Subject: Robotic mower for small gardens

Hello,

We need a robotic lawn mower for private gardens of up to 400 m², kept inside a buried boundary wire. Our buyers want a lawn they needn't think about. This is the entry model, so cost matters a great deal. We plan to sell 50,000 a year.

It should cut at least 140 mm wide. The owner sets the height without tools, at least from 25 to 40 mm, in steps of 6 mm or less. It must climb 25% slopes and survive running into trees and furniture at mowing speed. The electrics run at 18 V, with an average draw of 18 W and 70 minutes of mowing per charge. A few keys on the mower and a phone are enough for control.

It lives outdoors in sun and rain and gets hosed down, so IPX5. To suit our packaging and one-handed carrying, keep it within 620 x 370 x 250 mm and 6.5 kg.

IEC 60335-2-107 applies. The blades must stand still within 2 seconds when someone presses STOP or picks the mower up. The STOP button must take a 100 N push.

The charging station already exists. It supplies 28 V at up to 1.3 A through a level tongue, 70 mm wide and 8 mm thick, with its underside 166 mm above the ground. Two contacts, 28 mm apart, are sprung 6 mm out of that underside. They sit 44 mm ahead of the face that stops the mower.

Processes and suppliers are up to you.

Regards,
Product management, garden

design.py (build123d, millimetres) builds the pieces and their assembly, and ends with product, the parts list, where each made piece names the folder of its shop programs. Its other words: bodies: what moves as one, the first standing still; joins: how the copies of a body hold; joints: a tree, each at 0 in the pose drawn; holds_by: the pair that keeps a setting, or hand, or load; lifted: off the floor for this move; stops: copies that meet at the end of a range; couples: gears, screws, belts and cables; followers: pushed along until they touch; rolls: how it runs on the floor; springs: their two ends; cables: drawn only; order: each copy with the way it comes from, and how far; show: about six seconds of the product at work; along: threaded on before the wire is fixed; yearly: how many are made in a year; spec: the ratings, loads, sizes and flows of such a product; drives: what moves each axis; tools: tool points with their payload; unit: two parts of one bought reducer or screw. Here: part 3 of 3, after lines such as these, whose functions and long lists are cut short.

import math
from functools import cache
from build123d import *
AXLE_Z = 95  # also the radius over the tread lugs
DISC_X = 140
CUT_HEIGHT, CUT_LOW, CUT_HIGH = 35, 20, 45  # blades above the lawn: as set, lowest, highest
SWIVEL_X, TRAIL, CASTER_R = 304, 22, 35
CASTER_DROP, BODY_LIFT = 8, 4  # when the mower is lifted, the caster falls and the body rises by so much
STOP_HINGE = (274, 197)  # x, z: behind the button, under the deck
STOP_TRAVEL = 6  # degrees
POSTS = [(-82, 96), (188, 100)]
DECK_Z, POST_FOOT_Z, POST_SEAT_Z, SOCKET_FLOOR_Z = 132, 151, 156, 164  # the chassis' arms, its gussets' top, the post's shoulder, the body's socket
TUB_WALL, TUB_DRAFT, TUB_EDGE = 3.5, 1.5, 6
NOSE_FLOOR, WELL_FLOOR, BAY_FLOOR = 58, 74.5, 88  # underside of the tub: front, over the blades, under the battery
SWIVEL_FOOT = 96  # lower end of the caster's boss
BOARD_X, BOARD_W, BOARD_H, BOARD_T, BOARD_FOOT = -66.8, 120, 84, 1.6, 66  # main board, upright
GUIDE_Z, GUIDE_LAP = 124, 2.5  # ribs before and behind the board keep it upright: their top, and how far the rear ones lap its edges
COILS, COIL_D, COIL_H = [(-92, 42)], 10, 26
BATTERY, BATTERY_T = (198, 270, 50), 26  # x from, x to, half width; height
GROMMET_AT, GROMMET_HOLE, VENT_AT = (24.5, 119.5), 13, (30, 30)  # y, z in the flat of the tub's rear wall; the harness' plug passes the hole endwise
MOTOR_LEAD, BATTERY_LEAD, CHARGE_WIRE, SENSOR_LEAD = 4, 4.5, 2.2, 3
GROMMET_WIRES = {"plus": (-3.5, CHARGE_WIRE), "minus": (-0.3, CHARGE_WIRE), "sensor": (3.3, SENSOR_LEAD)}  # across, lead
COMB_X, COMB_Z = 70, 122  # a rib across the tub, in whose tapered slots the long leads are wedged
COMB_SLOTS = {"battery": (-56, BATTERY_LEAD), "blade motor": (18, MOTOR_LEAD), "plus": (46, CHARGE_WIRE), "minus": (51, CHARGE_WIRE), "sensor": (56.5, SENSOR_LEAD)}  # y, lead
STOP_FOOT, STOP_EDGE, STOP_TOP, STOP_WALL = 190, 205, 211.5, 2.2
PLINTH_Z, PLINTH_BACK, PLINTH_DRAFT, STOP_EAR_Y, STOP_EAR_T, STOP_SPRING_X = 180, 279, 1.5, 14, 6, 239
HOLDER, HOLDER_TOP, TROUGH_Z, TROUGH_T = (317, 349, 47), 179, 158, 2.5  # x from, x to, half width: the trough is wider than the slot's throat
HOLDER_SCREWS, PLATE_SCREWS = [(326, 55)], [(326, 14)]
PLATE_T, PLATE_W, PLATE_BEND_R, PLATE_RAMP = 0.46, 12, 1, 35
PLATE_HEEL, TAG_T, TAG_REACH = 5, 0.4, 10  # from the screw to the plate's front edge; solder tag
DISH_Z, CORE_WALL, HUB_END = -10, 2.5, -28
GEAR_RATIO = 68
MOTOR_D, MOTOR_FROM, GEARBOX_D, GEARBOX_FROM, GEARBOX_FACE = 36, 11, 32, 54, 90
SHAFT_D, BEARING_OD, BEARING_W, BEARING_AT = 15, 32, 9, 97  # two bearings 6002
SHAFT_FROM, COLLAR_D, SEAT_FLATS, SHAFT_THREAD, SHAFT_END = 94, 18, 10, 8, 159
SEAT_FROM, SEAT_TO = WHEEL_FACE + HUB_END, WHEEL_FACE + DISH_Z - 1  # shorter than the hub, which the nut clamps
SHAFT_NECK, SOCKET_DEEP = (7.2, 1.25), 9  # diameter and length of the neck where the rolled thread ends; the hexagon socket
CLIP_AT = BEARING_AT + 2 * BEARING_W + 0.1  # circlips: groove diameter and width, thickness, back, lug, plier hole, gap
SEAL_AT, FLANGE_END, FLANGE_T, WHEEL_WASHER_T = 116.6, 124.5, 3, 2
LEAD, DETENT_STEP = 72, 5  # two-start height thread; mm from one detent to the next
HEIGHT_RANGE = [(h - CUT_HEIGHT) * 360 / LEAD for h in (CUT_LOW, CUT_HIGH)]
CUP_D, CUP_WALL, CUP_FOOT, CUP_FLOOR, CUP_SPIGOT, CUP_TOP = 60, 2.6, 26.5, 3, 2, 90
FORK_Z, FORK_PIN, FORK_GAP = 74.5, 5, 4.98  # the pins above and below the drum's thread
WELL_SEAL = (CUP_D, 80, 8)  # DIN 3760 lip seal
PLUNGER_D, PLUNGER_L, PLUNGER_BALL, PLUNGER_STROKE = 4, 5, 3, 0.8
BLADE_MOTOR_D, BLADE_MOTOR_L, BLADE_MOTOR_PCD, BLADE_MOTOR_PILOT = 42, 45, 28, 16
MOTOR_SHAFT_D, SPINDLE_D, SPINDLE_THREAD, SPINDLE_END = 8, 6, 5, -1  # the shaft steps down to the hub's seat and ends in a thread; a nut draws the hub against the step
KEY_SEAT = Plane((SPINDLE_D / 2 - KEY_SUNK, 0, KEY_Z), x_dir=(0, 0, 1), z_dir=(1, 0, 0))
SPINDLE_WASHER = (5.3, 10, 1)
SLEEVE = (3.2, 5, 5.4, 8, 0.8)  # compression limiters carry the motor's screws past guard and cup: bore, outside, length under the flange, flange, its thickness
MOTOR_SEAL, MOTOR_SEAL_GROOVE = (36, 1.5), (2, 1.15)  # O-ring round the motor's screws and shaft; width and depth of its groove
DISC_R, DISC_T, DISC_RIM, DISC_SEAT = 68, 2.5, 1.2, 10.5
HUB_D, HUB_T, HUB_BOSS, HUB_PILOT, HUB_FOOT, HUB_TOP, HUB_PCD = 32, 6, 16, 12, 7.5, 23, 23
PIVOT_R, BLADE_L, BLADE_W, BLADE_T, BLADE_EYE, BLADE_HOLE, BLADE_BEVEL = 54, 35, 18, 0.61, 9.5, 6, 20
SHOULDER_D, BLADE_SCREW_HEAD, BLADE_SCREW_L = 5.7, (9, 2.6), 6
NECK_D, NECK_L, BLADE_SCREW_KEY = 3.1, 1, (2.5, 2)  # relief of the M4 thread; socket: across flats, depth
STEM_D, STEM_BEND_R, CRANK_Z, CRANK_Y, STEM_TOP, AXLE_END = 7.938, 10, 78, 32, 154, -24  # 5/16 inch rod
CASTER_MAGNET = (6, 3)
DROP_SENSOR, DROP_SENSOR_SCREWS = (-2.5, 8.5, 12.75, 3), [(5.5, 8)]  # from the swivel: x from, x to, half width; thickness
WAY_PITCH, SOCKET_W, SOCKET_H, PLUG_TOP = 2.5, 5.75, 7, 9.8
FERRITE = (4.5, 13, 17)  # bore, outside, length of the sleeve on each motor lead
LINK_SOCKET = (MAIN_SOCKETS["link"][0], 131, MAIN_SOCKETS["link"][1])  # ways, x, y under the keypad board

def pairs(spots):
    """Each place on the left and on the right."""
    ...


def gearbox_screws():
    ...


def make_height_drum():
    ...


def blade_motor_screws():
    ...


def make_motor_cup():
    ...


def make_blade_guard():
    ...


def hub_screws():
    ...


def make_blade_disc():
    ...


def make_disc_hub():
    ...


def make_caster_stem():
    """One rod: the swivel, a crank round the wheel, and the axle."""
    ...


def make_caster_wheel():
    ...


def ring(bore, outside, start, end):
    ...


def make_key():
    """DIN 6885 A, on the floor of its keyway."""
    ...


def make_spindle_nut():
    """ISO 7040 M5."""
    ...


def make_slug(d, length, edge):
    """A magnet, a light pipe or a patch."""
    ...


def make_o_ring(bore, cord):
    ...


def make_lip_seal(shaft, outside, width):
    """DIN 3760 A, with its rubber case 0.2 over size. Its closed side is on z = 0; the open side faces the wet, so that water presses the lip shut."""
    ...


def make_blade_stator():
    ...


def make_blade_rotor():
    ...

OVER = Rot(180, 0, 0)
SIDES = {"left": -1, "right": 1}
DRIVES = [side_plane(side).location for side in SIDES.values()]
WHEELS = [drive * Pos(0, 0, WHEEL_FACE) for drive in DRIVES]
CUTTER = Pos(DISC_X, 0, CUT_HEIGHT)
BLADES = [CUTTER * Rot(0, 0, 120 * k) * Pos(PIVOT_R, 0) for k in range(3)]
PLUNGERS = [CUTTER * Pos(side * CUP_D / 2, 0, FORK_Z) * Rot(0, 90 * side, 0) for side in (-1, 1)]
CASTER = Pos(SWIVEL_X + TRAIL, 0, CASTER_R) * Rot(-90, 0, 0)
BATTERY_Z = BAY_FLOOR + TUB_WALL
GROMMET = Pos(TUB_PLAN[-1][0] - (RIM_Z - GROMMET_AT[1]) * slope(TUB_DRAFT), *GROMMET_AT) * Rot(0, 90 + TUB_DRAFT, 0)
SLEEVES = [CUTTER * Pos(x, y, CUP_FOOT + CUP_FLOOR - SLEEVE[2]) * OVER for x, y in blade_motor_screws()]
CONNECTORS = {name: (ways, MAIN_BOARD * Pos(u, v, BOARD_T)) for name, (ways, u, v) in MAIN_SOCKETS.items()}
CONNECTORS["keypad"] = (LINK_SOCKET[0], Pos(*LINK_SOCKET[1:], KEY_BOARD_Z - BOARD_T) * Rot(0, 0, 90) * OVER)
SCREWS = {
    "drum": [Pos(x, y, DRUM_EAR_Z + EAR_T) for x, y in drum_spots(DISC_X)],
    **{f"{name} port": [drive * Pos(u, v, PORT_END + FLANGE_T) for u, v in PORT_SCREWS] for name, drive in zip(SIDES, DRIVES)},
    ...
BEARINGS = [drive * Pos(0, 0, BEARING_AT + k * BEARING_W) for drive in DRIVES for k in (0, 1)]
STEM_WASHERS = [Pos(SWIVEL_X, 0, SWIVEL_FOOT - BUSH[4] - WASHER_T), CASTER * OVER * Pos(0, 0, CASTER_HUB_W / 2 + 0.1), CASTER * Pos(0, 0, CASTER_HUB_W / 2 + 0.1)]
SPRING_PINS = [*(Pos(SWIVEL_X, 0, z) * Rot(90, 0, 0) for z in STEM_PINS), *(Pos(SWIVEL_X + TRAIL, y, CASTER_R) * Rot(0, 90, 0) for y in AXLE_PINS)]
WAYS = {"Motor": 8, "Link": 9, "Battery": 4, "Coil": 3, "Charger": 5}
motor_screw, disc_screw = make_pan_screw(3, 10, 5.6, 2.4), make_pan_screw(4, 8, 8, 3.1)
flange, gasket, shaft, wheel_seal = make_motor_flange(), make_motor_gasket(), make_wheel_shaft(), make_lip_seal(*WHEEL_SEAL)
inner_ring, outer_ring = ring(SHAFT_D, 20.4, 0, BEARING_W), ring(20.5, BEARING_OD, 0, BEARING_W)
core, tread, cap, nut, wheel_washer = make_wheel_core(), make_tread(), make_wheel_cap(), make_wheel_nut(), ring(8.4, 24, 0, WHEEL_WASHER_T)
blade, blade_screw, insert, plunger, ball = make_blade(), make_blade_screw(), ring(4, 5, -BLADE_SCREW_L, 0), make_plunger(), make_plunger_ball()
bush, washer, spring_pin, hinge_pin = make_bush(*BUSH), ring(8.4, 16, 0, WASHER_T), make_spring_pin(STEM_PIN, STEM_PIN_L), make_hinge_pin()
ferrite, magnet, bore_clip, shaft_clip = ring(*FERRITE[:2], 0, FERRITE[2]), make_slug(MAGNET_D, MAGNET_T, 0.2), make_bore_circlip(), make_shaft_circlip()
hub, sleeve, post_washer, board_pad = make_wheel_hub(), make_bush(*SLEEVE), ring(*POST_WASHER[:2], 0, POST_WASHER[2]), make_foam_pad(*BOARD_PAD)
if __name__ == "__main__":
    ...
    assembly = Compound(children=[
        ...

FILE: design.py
        *[place * outer_ring for place in BEARINGS],  # Bearing outer ring
        *[drive * Pos(0, 0, CLIP_AT) * bore_clip for drive in DRIVES],  # Bore circlip
        *[drive * Pos(0, 0, CLIP_AT) * Rot(0, 0, 180) * shaft_clip for drive in DRIVES],  # Shaft circlip
        *[drive * Pos(0, 0, SEAL_AT) * wheel_seal for drive in DRIVES],  # Shaft seal
        *[wheel * core for wheel in WHEELS],  # Wheel core
        *[wheel * hub for wheel in WHEELS],  # Wheel hub
        *[wheel * tread for wheel in WHEELS],  # Tread
        *[wheel * Pos(0, 0, DISH_Z) * wheel_washer for wheel in WHEELS],  # Wheel washer
        *[wheel * Pos(0, 0, DISH_Z + WHEEL_WASHER_T) * nut for wheel in WHEELS],  # Wheel nut
        *[wheel * cap for wheel in WHEELS],  # Wheel cap
        Pos(DISC_X, 0, WELL_FLOOR + TUB_WALL + WELL_SEAL[2]) * OVER * make_lip_seal(*WELL_SEAL),  # Well seal-1
        Pos(DISC_X, 0) * make_height_drum(),  # Height drum-1
        CUTTER * make_motor_cup(),  # Motor cup-1
        *[place * plunger for place in PLUNGERS],  # Plunger
        *[place * ball for place in PLUNGERS],  # Plunger ball
        CUTTER * Pos(0, 0, CUP_FOOT + CUP_FLOOR - MOTOR_SEAL_GROOVE[1] / 2) * make_o_ring(*MOTOR_SEAL),  # Motor seal-1
        CUTTER * make_blade_stator(),  # Blade motor stator-1
        CUTTER * make_blade_rotor(),  # Blade motor rotor-1
        CUTTER * make_blade_guard(),  # Blade guard-1
        *[place * sleeve for place in SLEEVES],  # Motor sleeve
        *[place * Pos(0, 0, SLEEVE[4]) * motor_screw for place in SLEEVES],  # Motor screw
        CUTTER * make_disc_hub(),  # Disc hub-1
        CUTTER * KEY_SEAT.location * make_key(),  # Spindle key-1
        CUTTER * Pos(0, 0, HUB_FOOT) * OVER * ring(*SPINDLE_WASHER[:2], 0, SPINDLE_WASHER[2]),  # Spindle washer-1
        CUTTER * Pos(0, 0, HUB_FOOT - SPINDLE_WASHER[2]) * OVER * make_spindle_nut(),  # Spindle nut-1
        CUTTER * make_blade_disc(),  # Blade disc-1
        *[CUTTER * Pos(x, y, DISC_SEAT - DISC_T) * OVER * disc_screw for x, y in hub_screws()],  # Disc screw
        *[place * Pos(0, 0, DISC_RIM) * OVER * insert for place in BLADES],  # Insert
        *[place * blade for place in BLADES],  # Blade
        *[place * OVER * blade_screw for place in BLADES],  # Blade screw
        *[place * bush for place in (Pos(SWIVEL_X, 0, SWIVEL_FOOT) * OVER, Pos(SWIVEL_X, 0, DECK_Z))],  # Swivel bush
        Pos(SWIVEL_X, 0) * make_caster_stem(),  # Caster stem-1
        Pos(SWIVEL_X, 0, STEM_TOP - CASTER_MAGNET[1]) * make_slug(*CASTER_MAGNET, 0.2),  # Caster magnet-1
        CASTER * make_caster_wheel(),  # Caster wheel-1
        *[place * washer for place in STEM_WASHERS],  # Washer
        *[place * spring_pin for place in SPRING_PINS],  # Spring pin
    ])


# ================================================================ product
UP, DOWN, FORE, AFT, LEFT, RIGHT = [0, 0, 1], [0, 0, -1], [-1, 0, 0], [1, 0, 0], [0, -1, 0], [0, 1, 0]
GEARMOTOR = "brushless motor 18 V 10 W with Hall sensors and 32 mm planetary gearbox 68:1"
BLADE_MOTOR = "brushless motor 42 mm 18 V 30 W 2800 rpm with Hall sensors and sealed bearings"
PLUNGER = "press-in ball plunger 4 x 5 with collar, stainless, 3 to 7 N"
BEARING = "sealed ball bearing 6002-2RS, 15 x 32 x 9"
GREY, DARK = "#6c6d6d plastic", "#2e2f30 plastic"


def made(name, material, finish, **more):
    return {name: {"folder": name.lower().replace(" ", "_"), "material": material, "finish": finish, **more}}


def bought(name, what, material, finish, grams, **more):
    return {name: {"bought": what, "material": material, "finish": finish, "grams": grams, **more}}


def thread(male, d, pitch, start, end):
    return {"male": male, "d": d, "pitch": pitch, "from": list(start), "to": list(end)}


def named(piece, *numbers):
    return [f"{piece}-{k}" for k in numbers]


def screws(group):
    uses = [name for name, places in SCREWS.items() for _ in places]
    return [f"Screw-{k}" for k, use in enumerate(uses, 1) if use == group]


def put(copies, way=None, travel=40, **more):
    return {"put": copies if isinstance(copies, list) else [copies], **({"from": way, "travel": travel} if way else {}), **more}


def group(name, *steps):
    return {"group": name, "steps": list(steps)}


def hinge(name, on, at, axis, **more):
    return {"name": name, "type": "hinge", "on": on, "moves": name, "at": list(at), "axis": axis, **more}

def cable(d, finish, *points):
    """Points are (place, direction) on the chassis, or (place, direction, body)."""
    return {"d": d, "finish": finish, "through": [[p[2] if p[2:] else "chassis", [round(v, 2) for v in p[0]], p[1]] for p in points]}


def plug_at(name, across=0.0, out=0.0):
    """Where a lead enters its plug, or so far before it."""
    return tuple((CONNECTORS[name][1] * Pos(across, 0, PLUG_TOP + out)).position)


def comb(lead):
    return (COMB_X, COMB_SLOTS[lead][0], COMB_Z), FORE


def tail_harness(lead, x, z, pin):
    """From above the deck down through it, through the cable plug, over the battery and along the wall to a pin of the charger plug."""
    y, wall = GROMMET_AT[0] + GROMMET_WIRES[lead][0], GROMMET.position.X
    return [((x, y, z), DOWN), ((x, y, DECK_Z), DOWN), *(((wall + dx, y, GROMMET_AT[1]), FORE) for dx in (3, -9)), ((235, y + 5, 126), [-0.97, 0.24, 0]),
            ((DISC_X, COMB_SLOTS[lead][0], 128), FORE), comb(lead), (plug_at("charger", pin * WAY_PITCH), FORE)]


def drive_steps(name, k):
    out, inward = [0, SIDES[name], 0], [0, -SIDES[name], 0]
    return [
        group(f"{name} spindle", put(f"Wheel shaft-{k}"), *(put([f"Bearing inner ring-{n}", f"Bearing outer ring-{n}"], out, 70) for n in (2 * k - 1, 2 * k))),
        group(f"{name} drive", put([f"{part}-{k}" for part in ("Gearbox", "Wheel motor stator", "Wheel motor rotor", "Gearbox output")]), put(f"Motor flange-{k}", out),
              put(named("Gearbox screw", *range(4 * k - 3, 4 * k + 1)), out, 45), put(f"@{name} spindle", out),
              *(put(f"{part}-{k}", out, 50) for part in ("Bore circlip", "Shaft circlip", "Shaft seal")), put(f"Motor gasket-{k}", inward, 90)),
        put(f"@{name} drive", out, 120), put(screws(f"{name} port"), out),
    ]


def wheel_steps(name, k):
    out, inward = [0, SIDES[name], 0], [0, -SIDES[name], 0]
    return [
        group(f"{name} tyre", put(f"Wheel hub-{k}"), put(f"Wheel core-{k}", out, 40), put(f"Tread-{k}", inward), put(screws(f"{name} tread"), inward, 20)),
        put(f"@{name} tyre", out), put(f"Wheel washer-{k}", out, 20), put(f"Wheel nut-{k}", out, 20), put(f"Wheel cap-{k}", out, 30),
    ]


MAIN_CONNECTORS = [("Motor", 1), ("Motor", 2), ("Motor", 3), ("Link", 1), ("Battery", 1), ("Coil", 1), ("Coil", 2), ("Charger", 1)]
MOTOR_TOP = CUT_HEIGHT + CUP_FOOT + CUP_FLOOR + BLADE_MOTOR_L
TAG_Z = TROUGH_Z + PLATE_T + TAG_T
RIBBON_FOLD = [(141, 168, AFT), (198, 168, AFT), (207, 159, DOWN), (198, 150, FORE), (20, 150, FORE)]  # x, z, direction

product = {
    "name": "Robotic lawn mower",
    "yearly": 50000,
    "pieces": {
        **made("Lower chassis", "PP-GF30", DARK),
        **made("Upper chassis", "PC-ABS", "#555656 plastic"),
        **made("Body", "ASA", GREY),
        **made("Top cover", "ASA", "#686a74 glossy plastic"),
        **made("Tail skirt", "ASA", GREY),
        **made("Nose bumper", "ASA", GREY),
        **made("Body post", "rubber EPDM", "black rubber"),
        **made("Cable plug", "rubber EPDM", "black rubber"),
        **made("Keypad", "PET", "#80838d plastic", flexible=True),
        **made("Keypad board", "FR4", "green"),
        **made("Stop button", "ASA", "#f5423c plastic"),
        **made("Stop spring", "stainless steel 304", "stainless steel"),
        **made("Main board", "FR4", "green"),
        **made("Battery strap", "PP-GF30", DARK),
        **made("Contact holder", "ASA", DARK),
        **made("Charging plate", "stainless steel 304", "stainless steel"),
        **made("Motor flange", "PBT-GF30", "black plastic"),  # it doesn't swell in the wet, so the seat keeps its grip on the seal
        **made("Motor gasket", "rubber EPDM", "black rubber"),
        **made("Wheel shaft", "stainless steel 304", "stainless steel", threads=[thread(True, SHAFT_THREAD, 1.25, (0, 0, SEAT_TO + SHAFT_NECK[1]), (0, 0, SHAFT_END))]),
        **made("Wheel core", "PP", "#d6d6d6 plastic"),
        **made("Wheel hub", "aluminium A380", "aluminium"),
        **made("Tread", "TPU", "#3e3f3f rubber"),
        **made("Wheel cap", "ASA", "#525353 plastic"),
        **made("Height drum", "PA6-GF30", "black plastic"),
        **made("Motor cup", "acetal (POM)", "white plastic"),
        **made("Blade guard", "PP", DARK),
        **made("Disc hub", "aluminium 6061-T6", "aluminium"),
        **made("Blade disc", "PA6-GF30", "black plastic"),
        **made("Blade", "stainless steel 420", "stainless steel"),
        **made("Blade screw", "stainless steel 304", "stainless steel", threads=[thread(True, 4, 0.7, (0, 0, -DISC_RIM - NECK_L), (0, 0, -DISC_RIM - BLADE_SCREW_L))]),
        **made("Caster stem", "stainless steel 304", "stainless steel"),
        **made("Caster wheel", "PP", DARK),
        **{name: {"bought": size} for name, size in {
            "Screw": "TAPPING 4.2x16", "Small screw": "TAPPING 2.9x9.5", "Gearbox screw": "ISO4762 M3x8", "Motor screw": "ISO7045 M3x10", "Disc screw": "ISO7045 M4x8",
            "Spindle nut": "ISO7040 M5", "Spindle washer": "ISO7089 M5", "Insert": "INSERT M4x6", "Wheel nut": "ISO7040 M8", "Washer": "ISO7089 M8",
            "Stop magnet": "MAGNET 12x4", "Lift magnet": "MAGNET 12x4", "Caster magnet": "MAGNET 6x3", "Motor seal": "ORING 36x1.5"}.items()},
        **bought("Bearing inner ring", BEARING, "bearing steel 100Cr6", "steel", 11),
        **bought("Bearing outer ring", BEARING, "bearing steel 100Cr6", "steel", 19),
        **bought("Wheel washer", "large or penny washer ISO7093 M8, 24 x 2, zinc steel", "mild steel", "zinc steel", 6.23),
        **bought("Post washer", "mudguard washer 4.3 x 20 x 1.25, stainless A2", "stainless steel", "stainless steel", 2.9),
        **bought("Spindle key", "parallel key DIN6885 A 2 x 2 x 8, steel C45", "steel C45", "bright steel", 0.24),
        **bought("Motor sleeve", "flanged compression limiter 3.2 x 5 x 5.4, flange 8 x 0.8, brass", "brass", "brass", 0.8),
        **bought("Spring pin", "slotted spring pin ISO 8752 2.5 x 16, stainless A2", "stainless spring steel", "stainless steel", 0.37, flexible=True),
        **bought("Hinge pin", "grooved pin ISO 8741 3 x 12, half-length grooves, stainless A1", "stainless steel", "stainless steel", 0.65),
        **bought("Bore circlip", "bore circlip DIN 472 32 x 1.2, groove 33.7 x 1.3", "spring steel", "blackened spring steel", 2.277, flexible=True),
        **bought("Shaft circlip", "shaft circlip DIN 471 15 x 1, groove 14.3 x 1.1", "spring steel", "blackened spring steel", 0.718, flexible=True),
        **bought("Battery pad", "self-adhesive EPDM foam pad 40 x 12 x 4", "foam EPDM", "black rubber", 0.3),
        **bought("Board pad", "self-adhesive EPDM foam pad 20 x 15 x 9", "foam EPDM", "black rubber", 0.4),
        **bought("Ferrite sleeve", "ferrite sleeve 13 x 4.5 x 17", "ferrite", "dark grey", 10),
        **bought("Swivel bush", "flanged sintered bush 8 x 12 x 8, flange 16 x 2", "sintered bronze SINT-A50, oil-soaked", "bronze, brass-coloured", 4.48),
        **bought("Shaft seal", "rotary shaft seal 15 x 32 x 7, type A, nbr, stainless garter", "rubber", "black rubber", 9),
        **bought("Well seal", "rotary shaft seal 60 x 80 x 8, type A, nbr, stainless garter", "rubber", "black rubber", 38.7),
        **bought("Sealing cord", "EPDM foam sealing cord 4 mm", "foam EPDM", "black rubber", 7),
        **bought("Vent membrane", "self-adhesive ePTFE vent membrane 12 mm", "ePTFE fabric", "white plastic", 0.1),
        **bought("Light pipe", "light pipe 3 x 11", "PC", "clear", 0.1),
        **bought("Solder tag", "tinned brass wire lug, 3.2 mm eye", "brass", "tin", 0.15),
        **bought("Plunger", PLUNGER, "stainless steel", "stainless steel", 0.3),
        **bought("Plunger ball", PLUNGER, "hardened stainless steel", "stainless steel", 0.11),
        **bought("Wheel motor stator", GEARMOTOR, "steel and copper", "zinc steel", 170),
        **bought("Wheel motor rotor", GEARMOTOR, "steel", "steel", 55),
        **bought("Gearbox", GEARMOTOR, "steel", "steel", 105, threads=[thread(False, 3, 0.5, (*p, GEARBOX_FACE), (*p, GEARBOX_FACE - 7)) for p in gearbox_screws()]),
        **bought("Gearbox output", GEARMOTOR, "steel", "steel", 75),
        **bought("Blade motor stator", BLADE_MOTOR, "steel and copper", "zinc steel", 250, threads=[thread(False, 3, 0.5, (*p, CUP_FOOT + CUP_FLOOR), (*p, CUP_FOOT + CUP_FLOOR + 6)) for p in blade_motor_screws()]),
        **bought("Blade motor rotor", BLADE_MOTOR, "steel", "steel", 90, threads=[thread(True, SPINDLE_THREAD, 0.8, (0, 0, HUB_FOOT + 0.5), (0, 0, SPINDLE_END))]),
        **bought("Battery", "lithium-ion battery pack 18 V 2.0 Ah, five 18650 cells with protection board and thermistor", "cells in a PC-ABS case", "#3a3d42 plastic", 380),
        **bought("Pickup coil", "pickup coil 150 mH on a ferrite rod, 10 x 26, with fixing lug", "copper on ferrite", "copper", 9),
        **bought("Drop sensor", "potted Hall sensor with flange, 25.5 x 11 x 3, 3.3 V, three-core lead, IP67", "PBT", "black plastic", 2),
        **{name: entry for use, ways in WAYS.items() for part in ("socket", "plug")
           for name, entry in bought(f"{use} {part}", f"JST XH {part}, {ways} ways, 3 A", "PA66", "white plastic", round(0.12 * ways, 2)).items()},
    },
    "bodies": {
        "chassis": ["Lower chassis-1"],
        "body lift": ["Body-1", "Top cover-1", "Tail skirt-1", "Nose bumper-1", "Lift magnet-1", *screws("skirt"), *screws("nose")],  # the posts' give sideways is no joint
        **{f"{name} wheel": [f"{part}-{k}" for part in ("Wheel shaft", "Shaft circlip", "Gearbox output", "Wheel hub", "Wheel core", "Tread", "Wheel washer", "Wheel nut", "Wheel cap")]
           + named("Bearing inner ring", 2 * k - 1, 2 * k) + screws(f"{name} tread") for k, name in enumerate(SIDES, 1)},
        **{f"{name} rotor": [f"Wheel motor rotor-{k}"] for k, name in enumerate(SIDES, 1)},
        "cutting height": ["Motor cup-1", "Motor seal-1", "Blade guard-1", "Blade motor stator-1", *named("Motor sleeve", 1, 2, 3, 4), *named("Motor screw", 1, 2, 3, 4), *named("Plunger", 1, 2)],
        **{f"detent {k}": [f"Plunger ball-{k}"] for k in (1, 2)},
        "blade disc": ["Blade motor rotor-1", "Spindle key-1", "Disc hub-1", "Spindle washer-1", "Spindle nut-1", "Blade disc-1", *(f"{part}-{k}" for part in ("Disc screw", "Insert", "Blade screw") for k in (1, 2, 3))],
        **{f"blade {k}": [f"Blade-{k}"] for k in (1, 2, 3)},
        "caster swivel": ["Caster stem-1", "Caster magnet-1", *named("Washer", 1, 2, 3), *named("Spring pin", 1, 2, 3, 4)],
        "caster wheel": ["Caster wheel-1"],
        "stop button": ["Stop button-1", "Stop magnet-1"],
    },
    # The machine screws and the blade screws carry a locking patch, which is not listed as a join
    "joins": [
        *([post, "Lower chassis-1", "press"] for post in named("Body post", 1, 2, 3, 4)),
        ["Top cover-1", "Body-1", "snap"],  # cover and caps catch 0.7 deep on ramps: they hold about 60 N, and are prised off with a blade
        ["Lift magnet-1", "Body-1", "glue"], ["Stop magnet-1", "Stop button-1", "glue"], ["Caster magnet-1", "Caster stem-1", "glue"],
        ["Keypad-1", "Upper chassis-1", "glue"], ["Vent membrane-1", "Upper chassis-1", "glue"], ["Battery pad-1", "Battery-1", "glue"], ["Cable plug-1", "Lower chassis-1", "snap"],
        *([foam, "Upper chassis-1", "glue"] for foam in named("Board pad", 1, 2)),
        *([pipe, "Upper chassis-1", "glue"] for pipe in named("Light pipe", 1, 2, 3, 4, 5)),
        *([pin, "Upper chassis-1", "press"] for pin in named("Hinge pin", 1, 2)),
        *([part, "Lower chassis-1", "press"] for part in ["Well seal-1", *named("Swivel bush", 1, 2)]),  # the drum shuts in the seal, the stem's washer and pins the bushes
        *([f"{use} socket-{k}", "Main board-1", "solder"] for use, k in MAIN_CONNECTORS), ["Link socket-2", "Keypad board-1", "solder"],
        *([f"{use} plug-{k}", f"{use} socket-{k}", "press"] for use, k in [*MAIN_CONNECTORS, ("Link", 2)]),  # each plug clicks in behind two bumps
        *([f"Bearing inner ring-{n}", f"Wheel shaft-{(n + 1) // 2}", "press"] for n in (1, 2, 3, 4)),
        *([f"Shaft seal-{k}", f"Motor flange-{k}", "press"] for k in (1, 2)),
        *([f"Wheel core-{k}", f"Wheel hub-{k}", "overmould"] for k in (1, 2)),
        *([sleeve, "Blade guard-1", "press"] for sleeve in named("Motor sleeve", 1, 2, 3, 4)), ["Spindle key-1", "Blade motor rotor-1", "press"],
        *([f"Wheel cap-{k}", f"Wheel core-{k}", "snap"] for k in (1, 2)),
        *([plunger, "Motor cup-1", "press"] for plunger in named("Plunger", 1, 2)),
        *([insert, "Blade disc-1", "press"] for insert in named("Insert", 1, 2, 3)),  # knurled, and melted in hot
        *([pin, "Caster stem-1", "press"] for pin in named("Spring pin", 1, 2, 3, 4)),
    ],
    "joints": [
        *(hinge(f"{name} {part}", "chassis", (0, side * y, AXLE_Z), LEFT) for name, side in SIDES.items() for part, y in (("wheel", BEARING_AT + BEARING_W), ("rotor", GEARBOX_FROM))),
        {"name": "cutting height", "type": "screw", "on": "chassis", "moves": "cutting height", "at": [DISC_X, 0, CUT_HEIGHT + FORK_Z], "axis": UP, "pitch": LEAD, "range": HEIGHT_RANGE,
         "holds_by": ["Plunger ball-1", "Height drum-1"]},
        *({"name": f"detent {k}", "type": "slide", "on": "cutting height", "moves": f"detent {k}", "at": list(place.position), "axis": way, "range": [-0.1, PLUNGER_STROKE - 0.1]}
          for k, (place, way) in enumerate(zip(PLUNGERS, (AFT, FORE)), 1)),
        hinge("blade disc", "cutting height", (DISC_X, 0, CUT_HEIGHT + CUP_FOOT), UP),
        *(hinge(f"blade {k}", "blade disc", place.position, UP) for k, place in enumerate(BLADES, 1)),
        {"name": "caster swivel", "type": "turn-slide", "on": "chassis", "moves": "caster swivel", "at": [SWIVEL_X, 0, SWIVEL_FOOT], "axis": UP, "range": [-CASTER_DROP, 0],
         "holds_by": "load", "lifted": True},  # the lawn holds it up, and it falls by its own weight
        {"name": "body lift", "type": "slide", "on": "chassis", "moves": "body lift", "at": [*pairs(POSTS)[0], POST_SEAT_Z], "axis": UP, "range": [0, BODY_LIFT],
         "holds_by": "hand"},  # it rises in the hand that lifts the mower, and falls back onto the posts
        hinge("caster wheel", "caster swivel", CASTER.position, LEFT),
        hinge("stop button", "chassis", (STOP_HINGE[0], 0, STOP_HINGE[1]), LEFT, range=[0, STOP_TRAVEL]),
    ],
    "stops": [
        {"joint": "cutting height", "at": HEIGHT_RANGE[0], "between": ["Motor cup-1", "Height drum-1"]},
        {"joint": "cutting height", "at": HEIGHT_RANGE[1], "between": ["Blade guard-1", "Lower chassis-1"]},
        *({"joint": "stop button", "at": at, "between": ["Stop button-1", "Upper chassis-1"]} for at in (0, STOP_TRAVEL)),
        {"joint": "caster swivel.slide", "at": 0, "between": ["Washer-1", "Swivel bush-1"]}, {"joint": "caster swivel.slide", "at": -CASTER_DROP, "between": ["Spring pin-2", "Swivel bush-2"]},
        {"joint": "body lift", "at": 0, "between": ["Body-1", "Body post-1"]}, {"joint": "body lift", "at": BODY_LIFT, "between": ["Body-1", "Post washer-1"]},
    ],
    "couples": [{"follows": f"{name} rotor", "drive": f"{name} wheel", "ratio": GEAR_RATIO, "between": [f"Wheel motor rotor-{k}", f"Gearbox output-{k}"], "unit": True} for k, name in enumerate(SIDES, 1)],
    "followers": [{"joint": f"detent {k}", "between": [f"Plunger ball-{k}", "Height drum-1"], "toward": -1} for k in (1, 2)],
    "springs": [{"copy": "Stop spring-1", "from": ["chassis", [STOP_SPRING_X, 0, PLINTH_Z]], "to": ["stop button", [STOP_SPRING_X, 0, STOP_TOP - STOP_WALL]]}],
    "drives": [
        *({"joint": f"{name} wheel", "by": [f"Wheel motor stator-{k}", f"Wheel motor rotor-{k}"], "rated": 1.5, "peak": 3, "speed": 216} for k, name in enumerate(SIDES, 1)),
        {"joint": "blade disc", "by": ["Blade motor stator-1", "Blade motor rotor-1"], "rated": 0.05, "peak": 0.12, "speed": 2800 * 6},
    ],
    "tools": [{"on": "Blade disc-1", "at": [DISC_X + PIVOT_R + BLADE_L - BLADE_EYE, 0, CUT_HEIGHT], "payload_kg": 0}],
    "rolls": {"along": FORE, "wheels": [["left wheel", "Tread-1"], ["right wheel", "Tread-2"], ["caster wheel", "Caster wheel-1"]]},
    # Rails: battery 18 V (15 to 21), 1 A mowing, held to 3 A by the controller, fused 3 A on the main board, then through the main switch; the power key closes that and
    #   the controller holds it, and switched off the board draws a few microamps. 3.3 V, 0.5 A from a step-down converter, which battery and station feed through a diode each,
    #   so that a flat mower starts in its station. Charging 28 V, 1.3 A from the station, through the two plates and the red and black wires to a 2 A fuse, a blocking diode and the charge switch.
    # Wheel motors: one DRV8313 bridge each (2.5 A peak), eight-core leads with three phases and three Hall sensors. They brake through the bridge.
    # Blade motor: the third DRV8313, by an eight-core lead with a loop for the height travel; it brakes the disc in half a second.
    # Pickup coils: a pair of wires each to the main board's two amplifiers. Battery thermistor: in the battery lead.
    # Lift of the tail or of the whole mower: the Hall switch over the caster, on 3.3 V, by a three-core lead in the tail harness; a broken lead reads as lifted.
    # Lift of the nose (three-axis Hall sensor under the body's magnet), collision (that sensor, the accelerometer and the motor current), tilt, frost and the buzzer: on the main board.
    # STOP: its magnet works two Hall switches on the keypad board. Either channel clears a latch on the main board, which only the START key's own wire sets again. The controller
    #   brakes at once; whatever it does, a cleared latch or a dropped caster resets all three bridges 0.7 to 1.4 s later.
    # Keys, lamps and radio: on the keypad board, with 3.3 V and a serial line through the ribbon. A fold makes that 360 long, so that the lid can stand beside the tub;
    "cables": [
        *(cable(MOTOR_LEAD, "black rubber", ((-1, side * MOTOR_FROM, AXLE_Z + 5), [-0.4, -0.45 * side, 0.7]), ((-14, side * 16, 123), [-0.5, 0.8 * side, 0.4]), (plug_at(f"{name} motor", out=FERRITE[2] + 2), FORE),
                (plug_at(f"{name} motor"), FORE))
          for name, side in SIDES.items()),
        cable(MOTOR_LEAD, "black rubber", ((DISC_X, 0, MOTOR_TOP), UP, "cutting height"), ((DISC_X - 24, 0, 147), FORE), comb("blade motor"), (plug_at("blade motor", out=60), FORE), (plug_at("blade motor"), FORE)),
        cable(BATTERY_LEAD, "black rubber", ((BATTERY[0], -30, BATTERY_Z + 19), FORE), ((DISC_X, -56, COMB_Z), FORE), comb("battery"), (plug_at("battery"), FORE)),
        *(cable(1.6, "grey plastic", (plug_at("keypad", across), DOWN), *(((x, LINK_SOCKET[2] + across, z), way) for x, z, way in RIBBON_FOLD), (plug_at("link", across), FORE))
          for across in ((k - (LINK_SOCKET[0] - 1) / 2) * WAY_PITCH for k in range(LINK_SOCKET[0]))),
        *(cable(1.4, colour, ((x, y + side * lane, NOSE_FLOOR + TUB_WALL + COIL_H), UP), ((BOARD_X - 4, side * (63 + lane), GUIDE_Z + 4), AFT), ((BOARD_X + 16, side * (63 + lane), GUIDE_Z + 4), AFT),
                ((BOARD_X + 32 + 1.2 * lane, side * 56, 113), [0, -0.45 * side, -0.89]), (plug_at(f"{name} coil", -side * lane * WAY_PITCH / 2 - WAY_PITCH / 2), FORE))
          for (name, side), (x, y) in zip(SIDES.items(), pairs(COILS)) for lane, colour in ((-1, "white plastic"), (1, "blue plastic"))),
        *(cable(CHARGE_WIRE, colour, ((PLATE_SCREWS[0][0], side * (PLATE_SCREWS[0][1] - TAG_REACH + 1), TAG_Z), [-0.5, 0, 0.87]), ((HOLDER[0] - 3, side * 1.3, 168), FORE),
                ((300.5 + side * 1.5, 11, 168), RIGHT), *tail_harness(pole, 300.5 + side * 1.5, 157, pin))
          for side, pole, pin, colour in ((-1, "plus", -2, "red plastic"), (1, "minus", -1, "black plastic"))),
        cable(SENSOR_LEAD, "grey plastic", ((SWIVEL_X + 2, DROP_SENSOR[2], TROUGH_Z + SENSOR_LEAD / 2), RIGHT), *tail_harness("sensor", SWIVEL_X + 2, 146, 1)),
    ],
    "order": [
        put("Lower chassis-1"), put("Swivel bush-1", DOWN, 10), put("Swivel bush-2", UP, 10), put("Well seal-1", UP, 70),
        group("height unit", put("Motor cup-1"), put(["Plunger-1", "Plunger ball-1"], FORE, 10), put(["Plunger-2", "Plunger ball-2"], AFT, 10),
              put("Height drum-1", path=[[0, 0, -16], [0, 0, -60]], lead=LEAD, at=[DISC_X, 0, 0], aside={"Plunger ball-1": [0.6, 0, 0], "Plunger ball-2": [-0.6, 0, 0]})),
        put("@height unit", UP, 90), put(screws("drum"), UP, 60),
        group("blade motor", put(["Blade motor stator-1", "Blade motor rotor-1"]), put("Spindle key-1", AFT, 10)), put("Motor seal-1", UP, 70), put("@blade motor", UP, 110),
        group("guard", put("Blade guard-1"), put(named("Motor sleeve", 1, 2, 3, 4), DOWN, 10)), put("@guard", DOWN), put(named("Motor screw", 1, 2, 3, 4), DOWN),
        put("Disc hub-1", DOWN), put("Spindle washer-1", DOWN, 20), put("Spindle nut-1", DOWN, 20),
        group("disc", put("Blade disc-1"), put(named("Insert", 1, 2, 3), DOWN, 10), put(named("Blade", 1, 2, 3), DOWN, 10), put(named("Blade screw", 1, 2, 3), DOWN, 15)),
        put("@disc", DOWN), put(named("Disc screw", 1, 2, 3), DOWN, 20),
        *drive_steps("left", 1), *drive_steps("right", 2),
        group("caster", put("Caster stem-1"), put("Spring pin-1", LEFT, 20), put("Washer-1", UP, 70), put("Spring pin-4", AFT, 20), put("Washer-3", LEFT, 50),
              put("Caster wheel-1", LEFT, 60), put("Washer-2", LEFT, 15), put("Spring pin-3", AFT, 45), put("Caster magnet-1", UP, 10)),
        put("@caster", DOWN, 80), put("Spring pin-2", LEFT, 20),
        group("electronics", put("Main board-1"), put([f"{use} socket-{k}" for use, k in MAIN_CONNECTORS], AFT, 10)),
        put(named("Pickup coil", 1, 2), UP, 80), put(named("Small screw", 7, 8), UP, 80), put("@electronics", UP, 80),
        put("Battery-1", UP, 50), put("Battery pad-1", UP, 25), put("Battery strap-1", UP, 25), put(screws("strap"), UP),
        # The tail harness comes made up, with its tags, sensor, cable plug and charger plug. That goes first through the deck and the wall, and the cable plug follows it.
        group("contacts", put("Contact holder-1"), put(named("Charging plate", 1, 2), UP, 25), put(named("Solder tag", 1, 2), UP, 25), put("Drop sensor-1", UP, 25), put(named("Small screw", 5, 6, 9, 10), UP, 35)),
        put("Cable plug-1", path=[[21, 0, 0], [0, 0, 40]]), put("@contacts", UP), put(screws("holder"), UP, 60),
        put([f"{use} plug-{k}" for use, k in MAIN_CONNECTORS if use != "Link"], path=[[8, 0, 0], [0, 0, 45]]), put(named("Ferrite sleeve", 1, 2, 3), UP, 30),  # both come on their leads
        put("Sealing cord-1", UP, 20),
        group("button", put("Stop button-1"), put("Stop magnet-1", DOWN, 20)),
        group("keys", put("Keypad board-1"), put("Link socket-2", DOWN, 10)),
        group("lid", put("Upper chassis-1"), put(named("Light pipe", 1, 2, 3, 4, 5), UP, 20), put("Keypad-1", UP, 20), put("@keys", DOWN, 70), put(named("Small screw", 1, 2, 3, 4), DOWN, 70),
              put("Link plug-2", DOWN, 60), put(named("Board pad", 1, 2), DOWN, 40), put("Vent membrane-1", UP, 10), put("Stop spring-1", UP, 35), put("@button", UP), put("Hinge pin-1", LEFT, 25), put("Hinge pin-2", RIGHT, 25)),
        put("Link plug-1", path=[[8, 0, 0], [0, 0, 45]]), put("@lid", UP, 50), put(screws("rim"), UP),  # the ribbon is plugged while the lid is held beside the tub
        *wheel_steps("left", 1), *wheel_steps("right", 2),
        put(named("Body post", 1, 2, 3, 4), UP, 20),
        group("shell", put("Body-1"), put("Lift magnet-1", DOWN, 80), put("Tail skirt-1", DOWN, 90), put(screws("skirt"), DOWN, 110), put("Nose bumper-1", DOWN, 20), put(screws("nose"), DOWN, 60)),
        put("@shell", UP, 190), put(named("Post washer", 1, 2, 3, 4), UP), put(screws("post"), UP, 50), put("Top cover-1", UP, 80),
    ],
    "show": [
        {"move": {"cutting height": -50}, "seconds": 0.8},
        {"move": {"roll": 750, "blade disc": 3600}, "seconds": 2.2, "steady": True},
        {"move": {"roll": 560, "caster swivel.turn": 180, "blade disc": 5040}, "seconds": 1.1},
        {"move": {"roll": 950, "caster swivel.turn": 360, "blade disc": 7200}, "seconds": 1.4},
        {"move": {"stop button": STOP_TRAVEL, "blade disc": 7560}, "seconds": 0.4},
        {"move": {"stop button": 0}, "seconds": 0.3},
    ],
    "spec": {
        "size": [550, 330, 220], "grams": 5900, "volts": 18, "watts": 18, "run_hours": 1.17,
        "ip": 45,  # rated IPX5, with no figure for dust
        "loads": [*({"joint": f"{name} wheel", "newton_metres": 3} for name in SIDES), {"on": "Stop button-1", "newtons": 100, "way": DOWN, "at": [STOP_SPRING_X, 0, STOP_TOP]}],
    },
}
